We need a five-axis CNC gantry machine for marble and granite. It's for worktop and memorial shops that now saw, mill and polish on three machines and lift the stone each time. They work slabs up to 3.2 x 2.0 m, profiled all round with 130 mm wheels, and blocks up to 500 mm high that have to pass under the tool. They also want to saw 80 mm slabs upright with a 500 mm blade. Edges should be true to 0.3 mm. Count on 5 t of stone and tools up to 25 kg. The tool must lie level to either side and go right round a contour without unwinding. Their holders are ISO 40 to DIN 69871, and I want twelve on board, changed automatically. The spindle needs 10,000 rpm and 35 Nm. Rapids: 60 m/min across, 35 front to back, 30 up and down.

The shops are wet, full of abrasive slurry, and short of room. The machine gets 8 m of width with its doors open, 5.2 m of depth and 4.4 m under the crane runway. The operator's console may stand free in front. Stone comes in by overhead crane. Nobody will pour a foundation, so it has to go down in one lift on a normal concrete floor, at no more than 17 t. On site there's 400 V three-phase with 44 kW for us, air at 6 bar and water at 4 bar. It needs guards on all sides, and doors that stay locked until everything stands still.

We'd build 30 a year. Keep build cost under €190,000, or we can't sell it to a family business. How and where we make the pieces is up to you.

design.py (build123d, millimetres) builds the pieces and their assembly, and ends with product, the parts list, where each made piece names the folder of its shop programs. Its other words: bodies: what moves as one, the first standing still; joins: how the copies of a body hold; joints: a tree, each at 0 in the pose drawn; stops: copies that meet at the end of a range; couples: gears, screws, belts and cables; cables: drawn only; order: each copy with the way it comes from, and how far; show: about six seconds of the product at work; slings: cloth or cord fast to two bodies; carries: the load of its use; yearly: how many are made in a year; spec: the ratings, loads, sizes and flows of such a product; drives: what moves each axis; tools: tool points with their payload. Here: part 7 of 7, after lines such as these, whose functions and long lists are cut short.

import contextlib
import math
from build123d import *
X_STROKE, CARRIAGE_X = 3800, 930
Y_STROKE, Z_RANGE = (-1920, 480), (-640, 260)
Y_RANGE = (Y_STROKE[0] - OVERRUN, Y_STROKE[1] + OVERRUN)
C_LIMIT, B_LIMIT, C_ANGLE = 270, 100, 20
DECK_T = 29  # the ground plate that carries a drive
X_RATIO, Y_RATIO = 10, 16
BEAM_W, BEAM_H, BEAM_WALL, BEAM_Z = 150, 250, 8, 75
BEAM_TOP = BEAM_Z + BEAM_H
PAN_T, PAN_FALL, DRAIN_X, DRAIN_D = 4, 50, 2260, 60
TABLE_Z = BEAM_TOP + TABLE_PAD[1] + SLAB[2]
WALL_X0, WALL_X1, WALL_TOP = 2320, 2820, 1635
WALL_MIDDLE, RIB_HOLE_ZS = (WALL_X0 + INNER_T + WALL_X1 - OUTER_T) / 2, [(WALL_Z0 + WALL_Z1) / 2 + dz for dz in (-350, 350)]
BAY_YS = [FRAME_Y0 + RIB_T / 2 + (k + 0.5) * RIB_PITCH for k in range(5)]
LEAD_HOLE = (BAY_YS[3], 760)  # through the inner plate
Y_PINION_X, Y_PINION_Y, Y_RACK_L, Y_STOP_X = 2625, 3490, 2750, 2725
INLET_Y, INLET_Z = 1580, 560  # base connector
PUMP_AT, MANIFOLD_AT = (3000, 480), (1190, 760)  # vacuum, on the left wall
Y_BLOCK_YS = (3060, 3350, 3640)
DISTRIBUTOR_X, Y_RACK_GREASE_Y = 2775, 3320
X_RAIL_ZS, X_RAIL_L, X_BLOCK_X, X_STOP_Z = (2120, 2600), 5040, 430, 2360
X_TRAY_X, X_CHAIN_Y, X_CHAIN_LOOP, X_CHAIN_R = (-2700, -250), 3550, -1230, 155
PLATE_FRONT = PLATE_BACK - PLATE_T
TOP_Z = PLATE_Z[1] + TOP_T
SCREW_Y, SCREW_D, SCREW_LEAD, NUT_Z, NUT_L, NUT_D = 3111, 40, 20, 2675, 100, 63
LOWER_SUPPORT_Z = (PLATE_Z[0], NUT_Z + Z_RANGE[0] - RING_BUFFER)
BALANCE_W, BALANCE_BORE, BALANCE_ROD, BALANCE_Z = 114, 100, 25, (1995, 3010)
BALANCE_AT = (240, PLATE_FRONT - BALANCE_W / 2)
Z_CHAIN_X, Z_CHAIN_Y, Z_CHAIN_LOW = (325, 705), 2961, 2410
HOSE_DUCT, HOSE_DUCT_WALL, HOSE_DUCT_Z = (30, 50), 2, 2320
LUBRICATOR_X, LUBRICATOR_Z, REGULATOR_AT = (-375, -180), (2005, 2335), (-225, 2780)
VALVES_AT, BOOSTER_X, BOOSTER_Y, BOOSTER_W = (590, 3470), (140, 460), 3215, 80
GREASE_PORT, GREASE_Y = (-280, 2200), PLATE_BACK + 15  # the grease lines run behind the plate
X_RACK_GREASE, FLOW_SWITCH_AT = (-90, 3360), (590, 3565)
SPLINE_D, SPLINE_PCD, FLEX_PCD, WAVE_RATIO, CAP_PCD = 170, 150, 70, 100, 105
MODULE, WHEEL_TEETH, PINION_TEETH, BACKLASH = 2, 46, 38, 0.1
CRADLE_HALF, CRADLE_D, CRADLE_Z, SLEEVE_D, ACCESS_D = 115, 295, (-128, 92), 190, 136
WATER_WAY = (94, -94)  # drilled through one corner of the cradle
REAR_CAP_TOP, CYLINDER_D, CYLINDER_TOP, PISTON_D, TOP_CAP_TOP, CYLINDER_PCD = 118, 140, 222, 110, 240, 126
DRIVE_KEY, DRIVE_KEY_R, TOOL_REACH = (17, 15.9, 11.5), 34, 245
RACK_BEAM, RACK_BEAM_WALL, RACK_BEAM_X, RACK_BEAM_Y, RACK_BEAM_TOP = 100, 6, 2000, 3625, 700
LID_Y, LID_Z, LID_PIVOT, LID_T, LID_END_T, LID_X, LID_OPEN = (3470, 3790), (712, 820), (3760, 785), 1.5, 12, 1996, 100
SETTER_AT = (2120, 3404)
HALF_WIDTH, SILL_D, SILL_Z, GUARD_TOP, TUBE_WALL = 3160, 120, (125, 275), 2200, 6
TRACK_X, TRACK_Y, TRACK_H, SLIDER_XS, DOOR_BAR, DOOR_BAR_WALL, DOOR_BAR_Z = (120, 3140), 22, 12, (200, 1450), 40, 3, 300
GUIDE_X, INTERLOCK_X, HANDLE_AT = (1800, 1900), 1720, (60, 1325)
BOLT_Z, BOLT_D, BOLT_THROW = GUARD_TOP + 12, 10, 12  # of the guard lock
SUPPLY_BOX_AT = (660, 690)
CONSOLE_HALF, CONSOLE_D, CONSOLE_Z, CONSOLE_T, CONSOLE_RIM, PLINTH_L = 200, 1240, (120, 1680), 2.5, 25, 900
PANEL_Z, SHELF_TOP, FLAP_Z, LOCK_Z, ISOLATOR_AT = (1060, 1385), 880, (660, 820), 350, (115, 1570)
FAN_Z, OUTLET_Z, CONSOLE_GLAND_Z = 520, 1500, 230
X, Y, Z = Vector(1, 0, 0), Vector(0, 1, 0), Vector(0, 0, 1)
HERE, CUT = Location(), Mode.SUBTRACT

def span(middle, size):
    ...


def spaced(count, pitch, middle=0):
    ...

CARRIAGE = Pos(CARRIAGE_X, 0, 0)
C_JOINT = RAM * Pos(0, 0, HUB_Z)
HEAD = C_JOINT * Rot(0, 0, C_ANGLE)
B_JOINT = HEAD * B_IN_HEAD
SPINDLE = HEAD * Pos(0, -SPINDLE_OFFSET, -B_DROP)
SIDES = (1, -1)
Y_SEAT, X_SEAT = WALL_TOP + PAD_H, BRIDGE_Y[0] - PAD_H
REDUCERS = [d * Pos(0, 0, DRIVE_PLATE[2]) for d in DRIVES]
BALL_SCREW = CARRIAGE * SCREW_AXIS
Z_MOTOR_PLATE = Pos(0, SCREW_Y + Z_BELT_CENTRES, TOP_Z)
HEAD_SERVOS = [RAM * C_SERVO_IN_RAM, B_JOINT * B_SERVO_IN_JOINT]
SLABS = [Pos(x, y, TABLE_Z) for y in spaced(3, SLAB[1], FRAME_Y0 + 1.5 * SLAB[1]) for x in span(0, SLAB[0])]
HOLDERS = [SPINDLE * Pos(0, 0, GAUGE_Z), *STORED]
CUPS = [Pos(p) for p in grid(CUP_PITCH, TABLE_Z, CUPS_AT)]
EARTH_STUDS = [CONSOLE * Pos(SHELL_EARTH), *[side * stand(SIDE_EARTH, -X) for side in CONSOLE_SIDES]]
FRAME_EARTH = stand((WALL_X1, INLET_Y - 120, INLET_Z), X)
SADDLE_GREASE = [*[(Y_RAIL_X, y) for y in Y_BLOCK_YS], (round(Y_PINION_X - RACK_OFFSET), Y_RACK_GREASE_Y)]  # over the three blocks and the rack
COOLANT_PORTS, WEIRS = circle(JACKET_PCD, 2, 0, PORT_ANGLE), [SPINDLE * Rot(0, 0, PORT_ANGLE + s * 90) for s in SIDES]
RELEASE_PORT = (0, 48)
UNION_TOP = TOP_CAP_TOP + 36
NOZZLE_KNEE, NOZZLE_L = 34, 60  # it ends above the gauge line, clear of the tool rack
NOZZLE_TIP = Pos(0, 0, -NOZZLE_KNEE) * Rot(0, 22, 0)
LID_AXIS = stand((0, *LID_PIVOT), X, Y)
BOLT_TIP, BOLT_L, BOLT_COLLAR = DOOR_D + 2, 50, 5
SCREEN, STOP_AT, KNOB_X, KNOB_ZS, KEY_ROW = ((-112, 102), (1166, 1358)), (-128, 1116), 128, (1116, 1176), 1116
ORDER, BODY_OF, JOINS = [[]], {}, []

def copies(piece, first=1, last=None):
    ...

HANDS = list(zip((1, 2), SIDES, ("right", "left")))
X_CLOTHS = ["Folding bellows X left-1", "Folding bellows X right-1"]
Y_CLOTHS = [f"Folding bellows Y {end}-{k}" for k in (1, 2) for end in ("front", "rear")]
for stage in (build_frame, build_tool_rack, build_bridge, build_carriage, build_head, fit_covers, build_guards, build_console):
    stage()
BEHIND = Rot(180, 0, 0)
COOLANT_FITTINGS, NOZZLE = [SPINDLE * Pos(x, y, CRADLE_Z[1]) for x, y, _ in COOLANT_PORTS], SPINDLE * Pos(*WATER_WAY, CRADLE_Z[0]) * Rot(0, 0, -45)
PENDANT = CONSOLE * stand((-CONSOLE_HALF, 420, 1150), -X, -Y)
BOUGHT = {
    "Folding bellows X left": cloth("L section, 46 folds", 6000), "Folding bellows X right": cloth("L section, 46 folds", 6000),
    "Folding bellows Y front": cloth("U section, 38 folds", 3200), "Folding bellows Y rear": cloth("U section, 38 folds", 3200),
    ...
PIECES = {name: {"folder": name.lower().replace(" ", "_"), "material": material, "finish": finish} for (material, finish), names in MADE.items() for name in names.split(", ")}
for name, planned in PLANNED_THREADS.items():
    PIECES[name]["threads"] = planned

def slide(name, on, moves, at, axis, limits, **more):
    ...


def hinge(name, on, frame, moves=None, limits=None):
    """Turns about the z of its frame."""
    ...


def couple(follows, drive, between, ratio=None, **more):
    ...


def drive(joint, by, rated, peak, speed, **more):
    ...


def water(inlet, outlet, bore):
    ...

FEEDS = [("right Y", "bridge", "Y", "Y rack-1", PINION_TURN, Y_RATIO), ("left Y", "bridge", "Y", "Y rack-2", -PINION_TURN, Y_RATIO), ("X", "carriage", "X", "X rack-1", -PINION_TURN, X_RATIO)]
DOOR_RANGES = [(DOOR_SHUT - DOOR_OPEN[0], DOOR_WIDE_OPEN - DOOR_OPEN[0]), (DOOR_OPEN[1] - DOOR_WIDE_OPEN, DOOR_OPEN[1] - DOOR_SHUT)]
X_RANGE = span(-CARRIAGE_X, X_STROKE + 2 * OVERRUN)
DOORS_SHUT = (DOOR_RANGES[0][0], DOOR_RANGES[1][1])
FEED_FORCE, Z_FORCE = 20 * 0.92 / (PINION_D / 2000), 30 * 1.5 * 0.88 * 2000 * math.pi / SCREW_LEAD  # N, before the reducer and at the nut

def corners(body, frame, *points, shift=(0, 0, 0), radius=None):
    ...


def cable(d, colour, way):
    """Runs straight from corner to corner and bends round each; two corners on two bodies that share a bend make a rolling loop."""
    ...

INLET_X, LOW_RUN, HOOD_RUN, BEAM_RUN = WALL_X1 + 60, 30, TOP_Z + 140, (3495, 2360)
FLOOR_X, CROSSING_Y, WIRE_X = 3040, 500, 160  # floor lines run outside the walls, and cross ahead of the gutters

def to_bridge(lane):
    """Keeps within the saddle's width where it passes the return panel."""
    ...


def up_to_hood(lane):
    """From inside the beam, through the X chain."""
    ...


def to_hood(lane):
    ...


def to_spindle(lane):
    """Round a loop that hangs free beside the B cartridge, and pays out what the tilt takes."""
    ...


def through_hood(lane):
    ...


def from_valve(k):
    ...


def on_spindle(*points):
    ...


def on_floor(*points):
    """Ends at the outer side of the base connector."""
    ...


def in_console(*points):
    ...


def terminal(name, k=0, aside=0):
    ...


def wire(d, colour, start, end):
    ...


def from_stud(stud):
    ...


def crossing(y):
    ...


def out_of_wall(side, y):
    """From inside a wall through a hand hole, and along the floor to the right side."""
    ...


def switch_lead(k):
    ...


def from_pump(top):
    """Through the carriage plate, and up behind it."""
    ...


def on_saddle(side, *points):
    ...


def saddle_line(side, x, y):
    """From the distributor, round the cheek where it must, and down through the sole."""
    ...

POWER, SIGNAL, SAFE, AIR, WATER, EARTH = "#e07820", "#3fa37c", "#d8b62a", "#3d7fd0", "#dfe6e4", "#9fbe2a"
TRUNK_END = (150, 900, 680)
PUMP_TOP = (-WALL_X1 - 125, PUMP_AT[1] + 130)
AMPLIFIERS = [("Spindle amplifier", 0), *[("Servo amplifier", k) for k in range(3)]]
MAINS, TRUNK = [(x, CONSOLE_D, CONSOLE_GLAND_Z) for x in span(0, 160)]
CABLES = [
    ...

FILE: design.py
    *[cable(6, WATER, from_pump(HOOD_RUN + 30) + corners("carriage", CARRIAGE, (-60, GREASE_Y + 60, HOOD_RUN + 30), (-60, X_CHAIN_Y, HOOD_RUN)) + up_to_hood(5)[::-1][1:]
            + corners("bridge", HERE, (s * 2400, *BEAM_RUN), (s * 2600, 3368, 2300), (s * 2600, 3368, 1930)) + on_saddle(s, (DISTRIBUTOR_X, 3368, 190), (DISTRIBUTOR_X, Y_PINION_Y, 130), (DISTRIBUTOR_X, Y_PINION_Y, DECK_T + 30)))
      for s in SIDES],
    *[cable(4, WATER, saddle_line(s, x, y)) for s in SIDES for x, y in SADDLE_GREASE],
    cable(8, "#26292b", corners("carriage", CARRIAGE, *[(BOOSTER_X[0] + 20, BOOSTER_Y, z) for z in (TOP_Z + BOOSTER_W + 6, HOOD_RUN)], (Z_CHAIN_X[1], BOOSTER_Y, HOOD_RUN)) + to_spindle(4) + on_spindle((80, 100, 288), (18, 56, 303), (*RELEASE_PORT, 287), (*RELEASE_PORT, TOP_CAP_TOP + 22))),
    cable(12, SIGNAL, from_valve(3) + to_spindle(5) + on_spindle((190, -70, 205), (*WATER_WAY, 225), (*WATER_WAY, CRADLE_Z[1] + 28))),
    cable(8, SIGNAL, from_valve(4) + to_spindle(6) + on_spindle((165, -50, 215), (110, -95, UNION_TOP - 12), (0, -95, UNION_TOP - 12), (0, -34, UNION_TOP - 12))),
    *[cable(8, WATER, start + to_spindle(lane) + on_spindle(*[(165, -110, 220), (0, -115, 220)] * (x < 0), (x, y, 215), (x, y, REAR_CAP_TOP + 22)))
      for lane, start, (x, y, _) in zip((7, 8), (through_hood(7), corners("carriage", CARRIAGE, *[(FLOW_SWITCH_AT[0] + x, FLOW_SWITCH_AT[1], z) for x, z in ((35, TOP_Z + 30), (130, TOP_Z + 30), (130, HOOD_RUN))])), COOLANT_PORTS)],
    cable(8, WATER, to_hood(8) + corners("carriage", CARRIAGE, *[(FLOW_SWITCH_AT[0] - x, FLOW_SWITCH_AT[1], z) for x, z in ((130, HOOD_RUN), (130, TOP_Z + 30), (35, TOP_Z + 30))])),
    *[cable(8, colour, to_hood(lane)[:-2] + corners("carriage", CARRIAGE, (-520, X_CHAIN_Y, TOP_Z + 62), (-497, 3380, TOP_Z + 40), (-497, y, 2980), (-497, y, HOSE_DUCT_Z - 60), *way))
      for colour, lane, y, way in ((SIGNAL, 8, PLATE_FRONT - 36, [(LUBRICATOR_X[0], PLATE_FRONT - 36, HOSE_DUCT_Z - 60)]),
                                   (WATER, 6, PLATE_FRONT - 16, [(-425, PLATE_FRONT - 32, HOSE_DUCT_Z - 60), (-425, PLATE_FRONT - 32, REGULATOR_AT[1]), (REGULATOR_AT[0] - 32, PLATE_FRONT - 32, REGULATOR_AT[1])]))],
    cable(8, AIR, corners("carriage", CARRIAGE, (REGULATOR_AT[0] + 32, PLATE_FRONT - 12, REGULATOR_AT[1]),  # crosses on the steady block, below the ball nut's travel
                          *[(x, PLATE_FRONT - 6, z) for x, z in ((-135, REGULATOR_AT[1]), *[(LUBRICATOR_X[1] + 5, z) for z in (2480, LOWER_SUPPORT_Z[1] + 5)], (140, LOWER_SUPPORT_Z[1] + 5))],
                          (BALANCE_AT[0] - BALANCE_W / 2, BALANCE_AT[1] + 20, BALANCE_Z[0] + 15))),
    *[cable(4, "#26292b", on_floor(*switch_lead(k), *out_of_wall(side, BAY_YS[0]))) for k, side in zip((0, 2), SIDES)],
    *[cable(4, "#26292b", on_floor(*switch_lead(k), *[(side * WALL_MIDDLE, y, RIB_HOLE_ZS[1]) for y in (BAY_YS[4] - 200, BAY_YS[3])], *out_of_wall(side, BAY_YS[3]))) for k, side in zip((1, 3), SIDES)],
    *[cable(4, "#26292b", to_bridge(8) + corners("bridge", HERE, (2400, *BEAM_RUN), (switch_lead(k)[0].X, *BEAM_RUN), switch_lead(k)[0])) for k in (4, 5)],
    *[cable(6, "#26292b", on_floor((s * INTERLOCK_X, SILL_D, GUARD_TOP + 16), (s * INTERLOCK_X, SILL_D + 50, GUARD_TOP + 16), (s * INTERLOCK_X, SILL_D + 50, 1900), (s * 1900, SILL_D + 20, 1850),
                                   (s * 1900, SILL_D + 20, 200), (s * 1900, CROSSING_Y, 200), (s * 1900, CROSSING_Y, LOW_RUN), (FLOOR_X, CROSSING_Y, LOW_RUN))) for s in SIDES],
    *[cable(d, colour, on_floor(*start, (WALL_X0 - 50, *LEAD_HOLE), *out_of_wall(1, LEAD_HOLE[0]))) for d, colour, start in (
        (8, SIGNAL, [(x, SETTER_AT[1], BEAM_TOP + 170) for x in (SETTER_AT[0] + 130, WALL_X0 - 30)]),
        *[(d, colour, [(x, LID_PIVOT[0], LID_PIVOT[1] - 53), (x, LID_PIVOT[0], 660), (WALL_X0 - 50, LID_PIVOT[0] - 100, 660)]) for d, colour, x in ((8, AIR, RACK_BEAM_X + 70), (7, "#26292b", RACK_BEAM_X + 100))])],
    cable(8, WATER, on_floor((DRAIN_X, 725, BEAM_Z), (DRAIN_X, 725, 125), (2500, 700, 125), (2700, 700, LOW_RUN), (FLOOR_X, 700, LOW_RUN))),

    *[cable(d, colour, on_floor((-HALF_WIDTH - 11, y, SUPPLY_BOX_AT[1] - 124), (-HALF_WIDTH - 11, y, LOW_RUN), *crossing(y - SUPPLY_BOX_AT[0] + CROSSING_Y)))
      for d, colour, y in zip((14, 20), (AIR, WATER), span(SUPPLY_BOX_AT[0], 60))],
    cable(12, "#26292b", on_floor(*[(x, PUMP_AT[0] - 60, z) for x, z in (PUMP_TOP, (PUMP_TOP[0], LEAD_HOLE[1]), (-FLOOR_X - 30, LEAD_HOLE[1]), (-FLOOR_X - 30, 300))], (-FLOOR_X, PUMP_AT[0] - 300, LOW_RUN), *crossing(CROSSING_Y))),
    cable(8, WATER, on_floor((PUMP_TOP[0], PUMP_AT[0] + 210, PUMP_AT[1]), (PUMP_TOP[0], PUMP_AT[0] + 280, PUMP_AT[1]), (-FLOOR_X, PUMP_AT[0] + 280, LOW_RUN), *crossing(CROSSING_Y))),
    *[cable(d, colour, corners("frame", HERE, (PUMP_TOP[0], PUMP_AT[0] + y, PUMP_TOP[1]), (PUMP_TOP[0], PUMP_AT[0] + y, LEAD_HOLE[1] + z), (PUMP_TOP[0], LEAD_HOLE[0], LEAD_HOLE[1] + z), *way))
      for d, colour, y, z, way in ((16, AIR, 175, 4, [(70 - WALL_X0, LEAD_HOLE[0], LEAD_HOLE[1] + 4), (20 - WALL_X0, MANIFOLD_AT[0] + 300, MANIFOLD_AT[1]), (20 - WALL_X0, MANIFOLD_AT[0] + 120, MANIFOLD_AT[1])]),
                                   (12, WATER, 115, -6, [(-DRAIN_X, LEAD_HOLE[0], LEAD_HOLE[1] - 6), (-DRAIN_X, LEAD_HOLE[0] + 250, 450), (-DRAIN_X, LEAD_HOLE[0] + 250, 200)]))],
    cable(4, SIGNAL, on_floor((20 - WALL_X0, MANIFOLD_AT[0], MANIFOLD_AT[1] + 30), (20 - WALL_X0, MANIFOLD_AT[0], MANIFOLD_AT[1] + 70), (50 - WALL_X0, *LEAD_HOLE), *out_of_wall(-1, LEAD_HOLE[0]))),
    *[cable(10, AIR, corners("frame", HERE, (20 - WALL_X0, y, MANIFOLD_AT[1] - 54), (20 - WALL_X0, y, TABLE_Z + 100), (cup.position.X - 110, y, TABLE_Z + 100)) + corners("frame", cup, (-110, 0, 100), (-45, 0, 100)))
      for y, cup in zip(spaced(len(CUPS), 45, MANIFOLD_AT[0]), [CUPS[k] for k in (0, 2, 3, 1)])],
    cable(40, "#d9dadb", in_console(TRUNK_END, (150, 900, CONSOLE_GLAND_Z), (TRUNK[0], 1150, CONSOLE_GLAND_Z), (TRUNK[0], CONSOLE_D + 200, CONSOLE_GLAND_Z), (TRUNK[0] - 100, CONSOLE_D + 500, LOW_RUN))
          + corners("frame", HERE, (3500, -100, LOW_RUN), (3420, INLET_Y, LOW_RUN), (3045, INLET_Y, LOW_RUN), (3045, INLET_Y, 260), (INLET_X + 20, INLET_Y, 400), (INLET_X + 20, INLET_Y, INLET_Z - 68))),
    cable(32, "#26292b", in_console((ISOLATOR_AT[0], 80, ISOLATOR_AT[1]), (ISOLATOR_AT[0] + 30, 200, ISOLATOR_AT[1] - 200), (140, 400, CONSOLE_GLAND_Z), (MAINS[0], 900, CONSOLE_GLAND_Z), (MAINS[0], CONSOLE_D + 30, CONSOLE_GLAND_Z))),
    wire(14, "#26292b", [(ISOLATOR_AT[0], 80, ISOLATOR_AT[1] - 16), (ISOLATOR_AT[0], 150, ISOLATOR_AT[1] - 16)], terminal("Line filter", aside=-30)),
    wire(14, "#26292b", terminal("Line filter", aside=30), terminal("Contactor", aside=-20)), wire(14, "#26292b", terminal("Contactor", aside=20), terminal("Supply module", aside=-40)),
    wire(5, "#26292b", terminal("Line filter"), terminal("Power supply", aside=-35)), wire(5, AIR, terminal("Safety relay", aside=-8), terminal("Contactor")),
    *[wire(10, "#c0281e", terminal("Supply module", aside=40), terminal(name, k, -20)) for name, k in (*AMPLIFIERS, ("Braking resistor", 0))],
    *[wire(12, POWER, terminal(name, k, 20), [TRUNK_END, tuple(Vector(TRUNK_END) + Z * 100)]) for name, k in (*AMPLIFIERS, ("Numerical control", 0))],
    *[wire(d, colour, terminal(name, aside=12), [TRUNK_END, tuple(Vector(TRUNK_END) + Z * 100)]) for d, colour, name in ((7, SAFE, "Safety relay"), (5, SAFE, "Standstill monitor"), (8, "#26292b", "Pump starter"))],
    *[wire(5, colour, terminal(source, aside=-12), terminal(name, k, aside)) for colour, source, aside in ((SAFE, "Safety relay", -6), (SIGNAL, "Numerical control", 6)) for name, k in AMPLIFIERS],
    *[wire(5, colour, terminal(start, aside=4), terminal(end, aside=-4)) for colour, start, end in (
        (SAFE, "Safety relay", "Standstill monitor"), (SAFE, "Safety relay", "Numerical control"), (SAFE, "Standstill monitor", "Spindle amplifier"), (SAFE, "Standstill monitor", "Numerical control"),
        ("#26292b", "Line filter", "Pump starter"), (SIGNAL, "Numerical control", "Pump starter"), (AIR, "Power supply", "Standstill monitor"))],
    *[wire(5, AIR, terminal("Power supply", aside=30), end) for end in (terminal("Numerical control", aside=-30), terminal("Safety relay"), [(60, CONSOLE_D - 50, FAN_Z + 94), (60, CONSOLE_D - 120, FAN_Z + 94)])],
    wire(10, EARTH, terminal("Earth bar", aside=-30), [(MAINS[0], 1000, CONSOLE_GLAND_Z + 16), (MAINS[0], 1000, 290), (WIRE_X, 1000, 290)]), wire(10, EARTH, terminal("Earth bar", aside=-15), [TRUNK_END, tuple(Vector(TRUNK_END) + Z * 60)]),
    *[cable(5, EARTH, in_console(*terminal("Earth bar", aside=15 * k)) + from_stud(stud)[::-1]) for k, stud in enumerate(EARTH_STUDS)],
    cable(10, EARTH, from_stud(FRAME_EARTH) + corners("frame", HERE, (WALL_X1 + 60, INLET_Y - 65, INLET_Z))),
    wire(7, SIGNAL, terminal("Numerical control"), [(60, 70, 1200), (60, 140, 1200), (WIRE_X, 160, 1200)]), wire(5, SAFE, terminal("Safety relay", aside=8), [(STOP_AT[0], 70, STOP_AT[1]), (STOP_AT[0], 130, STOP_AT[1])]),
    cable(3, "#26292b", in_console(*[(x, y, SHELF_TOP + 6) for x, y in ((CONSOLE_HALF + 50, -50), (CONSOLE_HALF + 50, -25), (CONSOLE_HALF - 10, -25), (CONSOLE_HALF - 10, -80), (CONSOLE_HALF - 40, -80))])),
    cable(6, "#26292b", in_console((0, -55, SHELF_TOP + 14), (0, -35, SHELF_TOP + 25), (0, 100, SHELF_TOP + 25), (0, 100, 1120), (0, 70, 1120))),
    cable(6, "#26292b", corners("frame", PENDANT, (0, -140, 20), (0, -1120, 20)) + in_console((-CONSOLE_HALF - 20, CONSOLE_D + 90, LOW_RUN), (MAINS[0] + 14, CONSOLE_D + 90, CONSOLE_GLAND_Z + 14),
                                                                                              (MAINS[0] + 14, 1100, CONSOLE_GLAND_Z + 14), (WIRE_X, 1100, 500), *terminal("Numerical control", aside=38)[::-1])),
    cable(5, SAFE, in_console((MAINS[0] + 14, 1100, CONSOLE_GLAND_Z + 14), (WIRE_X, 1100, 500), *terminal("Safety relay", aside=-4)[::-1])),  # the cores of the pendant's stop button
]

product = {
    "name": "Five-axis stone machining centre", "yearly": 30,
    "pieces": {**PIECES, **BOUGHT},
    "bodies": {body: [name for name in BODY_OF if BODY_OF[name] == body] for body in dict.fromkeys(BODY_OF.values())},
    "joins": JOINS,
    "joints": [
        # X and Y work within their strokes; their ranges run on past the overtravel switches to the buffers
        slide("Y", "frame", "bridge", (0, Y_BLOCK_YS[1], Y_SEAT), Y, Y_RANGE),
        slide("X", "bridge", "carriage", (CARRIAGE_X, X_SEAT, X_STOP_Z), X, X_RANGE),
        slide("Z", "carriage", "ram", (CARRIAGE_X, SCREW_Y, NUT_Z), Z, Z_RANGE),  # the upright saw reaches 117 below the top of the suction cups; the control keeps a plumb tool off the table
        hinge("C", "ram", HEAD, "head", span(-C_ANGLE, 2 * C_LIMIT)), hinge("B", "head", B_JOINT, "cradle", span(0, 2 * B_LIMIT)), hinge("spindle", "cradle", SPINDLE),
        *[hinge(f"{name} {part}", on, frame) for (name, on, *_), frame in zip(FEEDS, REDUCERS) for part in ("pinion", "motor")],
        hinge("Z screw", "carriage", BALL_SCREW * Pos(0, 0, NUT_Z)), hinge("Z motor", "carriage", CARRIAGE * Z_MOTOR_PLATE),
        hinge("C input", "ram", C_JOINT), hinge("C motor", "ram", HEAD_SERVOS[0]),
        hinge("B input", "head", B_JOINT), hinge("B motor", "head", HEAD_SERVOS[1] * BEHIND),
        hinge("lid", "frame", LID_AXIS * BEHIND, limits=(0, LID_OPEN)),
        *[slide(f"{hand} door", "frame", f"{hand} door", (side * HALF_WIDTH / 2, TRACK_Y, SILL_Z[1]), X, DOOR_RANGES[k - 1]) for k, side, hand in HANDS],
        *[slide(f"{hand} lock", "frame", f"{hand} lock", (side * INTERLOCK_X, BOLT_TIP, BOLT_Z), -Y, (0, BOLT_THROW), after={f"{hand} door": DOORS_SHUT[k - 1]}) for k, side, hand in HANDS],
    ],
    "stops": [
        *[{"joint": "Y", "at": end, "between": ["Striker-1", f"Buffer-{k}"]} for k, end in enumerate(Y_RANGE, 1)],
        *[{"joint": "X", "at": end, "between": ["Striker-3", f"Buffer-{k}"]} for k, end in enumerate(X_RANGE, 5)],
        *[{"joint": "Z", "at": end, "between": ["Ball nut-1", f"Ring buffer-{k}"]} for k, end in enumerate(Z_RANGE, 1)],
        *[{"joint": f"{hand} door", "at": end, "between": [f"Door fin-{k}", f"Door guide-{k}"]} for k, _, hand in HANDS for end in DOOR_RANGES[k - 1]],
        *[{"joint": f"{hand} lock", "at": end, "between": [f"Lock bolt-{k}", f"Door interlock-{k}"]} for k, _, hand in HANDS for end in (0, BOLT_THROW)],
    ],
    "couples": [
        *[c for k, (name, _, axis, rack, turn, ratio) in enumerate(FEEDS, 1) for c in (
            couple(f"{name} pinion", axis, [f"Rack pinion-{k}", rack], turn, unit=True),
            couple(f"{name} motor", f"{name} pinion", [f"Reducer input-{k}", f"Reducer output-{k}"], ratio, unit=True))],
        couple("Z screw", "Z", ["Ball screw-1", "Ball nut-1"], -360 / SCREW_LEAD, unit=True),
        couple("Z motor", "Z screw", ["Z motor pulley-1", "Z screw pulley-1"], belt="Z belt-1"),
        *[couple(f"{axis} input", axis, [f"Wave generator-{k}", f"Flexspline-{k}"], -WAVE_RATIO, unit=True) for k, axis in enumerate("CB", 1)],
        couple("C motor", "C input", ["C pinion-1", "C wheel-1"], -WHEEL_TEETH / PINION_TEETH),
        couple("B motor", "B input", ["B motor pulley-1", "B pulley-1"], belt="B belt-1"),
    ],
    "drives": [
        drive("Y", ["Feed servo-1", "Feed servo shaft-1"], 2 * Y_RATIO * FEED_FORCE, 4 * Y_RATIO * FEED_FORCE, 667),  # Feed servo-2 gives half of it, kept in step
        drive("X", ["Feed servo-3", "Feed servo shaft-3"], X_RATIO * FEED_FORCE, 2 * X_RATIO * FEED_FORCE, 1200),
        drive("Z", ["Z servo-1", "Z servo shaft-1"], Z_FORCE, 2 * Z_FORCE, 583, brake=True),
        # The brakes of C and B are the ring brakes on their hubs
        drive("C", ["Head servo-1", "Head servo shaft-1"], 700, 1270, 150, brake=True),
        drive("B", ["Head servo-2", "Head servo shaft-2"], 700, 1270, 150, brake=True),
        drive("spindle", ["Spindle stator-1", "Spindle rotor-1"], 39, 52, 72000),
        drive("lid", ["Lid actuator-1", "Actuator shaft-1"], 80, 80, 90),
        *[drive(f"{hand} lock", [f"Door interlock-{k}", f"Lock bolt-{k}"], 20, 30, 100) for k, _, hand in HANDS],
    ],
    "tools": [{"on": "Spindle shaft-1", "at": list((HOLDERS[0] * Pos(0, 0, -TOOL_REACH)).position), "payload_kg": 25}],
    # The bellows fold between their end frames as the axes move
    "slings": [*[[name, "bridge", "carriage"] for name in X_CLOTHS], *[[name, "frame", "bridge"] for name in Y_CLOTHS]],
    # Supply: 400 V three-phase, 80 A, through isolator, line filter and contactor to the supply module; its 600 V link, 62 A, feeds the amplifiers,
    # and the braking resistor takes what comes back when the mains can't. The starter of the vacuum pump, 5 A, lies ahead of the contactor, so the stone stays held.
    # 24 V, 20 A, from the power supply: control, operator panel, safety relay, standstill monitor, guard locks, fan, Z brake, valve board, sensors and grease pump.
    # A green bus lead joins the control to each amplifier. Servo amplifier 1 drives both Y servos (30 A peak each), 2 the X (30 A) and Z (40 A) servos and the Z brake,
    # 3 the C and B servos (14 A each): one orange hybrid cable for each carries power and encoder. The spindle amplifier (70 A) feeds the stator, and reads its
    # thermistor, by the black cable; the encoder head has its own lead to it, and orients the drive keys to 0.05 degrees.
    # The green cable brings 24 V and the control's signals to the valve board, which switches the valves for both ring brakes, tool release and water,
    # and passes on the flow switch and both drawbar sensors. Overtravel switches, vacuum switch and tool setter go to inputs of the control.
    # The lid's valve, the grease pump and the pump starter hang on outputs of the control; the valve's lead also passes an instant contact
    # of the safety relay, which is closed only while both doors are locked. Green-and-yellow wires lead from the mains cable to the earth bar,
    # and from it to the console's shell, both its sides and, by the trunk, the frame; each motor cable carries its own earth.
    # Air, 6 bar, feeds the counterbalance through its regulator, the lid, the ring brakes, the purge of the spindle and the booster, whose oil releases the tool.
    # Water, 4 bar, gives about 28 l/min at the nozzle and through the tool; a branch passes the spindle's jacket and the flow switch, another the vacuum pump.
    # All of it runs by the pans and the tank into the two gutters, and out behind the machine.
    # The grease pump serves the X and Z blocks, the X rack, the ball nut, the C gears and, by a distributor on each saddle, the Y blocks and racks.
    # Both stop buttons and both guard locks go to the safety relay by the yellow wires. It has all four amplifiers brake at once (the spindle's 9.5 kJ take 3 s),
    # and after 5 s takes their torque off, opens the contactor and cuts the 24 V of the Z brake and the ring brakes' valves: stop category 1 of IEC 60204-1.
    # Only the standstill monitor can draw the bolts of the guard locks back, once spindle and axes stand and an end switch finds the lid shut or fully open.
    "cables": CABLES,
    "order": ORDER[0],
    "show": [
        {"move": {"Y": -1300, "X": -1500, "Z": 150, "spindle": 1080}, "seconds": 1.5},
        {"move": {"Z": -330, "C": -115, "B": 45, "spindle": 2160}, "seconds": 1.1},
        {"move": {"X": 500, "Y": -1800, "C": 155, "B": -60, "spindle": 3600}, "seconds": 1.7},
        {"move": {"X": -400, "Y": -600, "Z": 0, "C": 0, "B": 90, "spindle": 4680, "lid": LID_OPEN}, "seconds": 1.2},
        {"move": {"X": 0, "Y": 0, "B": 0, "spindle": 5400, "lid": 0}, "seconds": 1},
    ],
    "carries": [{"on": copies("Table slab", 1, len(SLABS)), "newtons": 50000}],
    "spec": {"grams": 15100000, "volts": 400, "watts": 44000, "flows": [
        water(SPINDLE * Pos(*WATER_WAY, CRADLE_Z[1] + 25), NOZZLE * NOZZLE_TIP * Pos(0, 0, 3 - NOZZLE_L), 6),
        water(*[fitting * Pos(0, 0, 45) for fitting in COOLANT_FITTINGS], 4),
    ]},
}
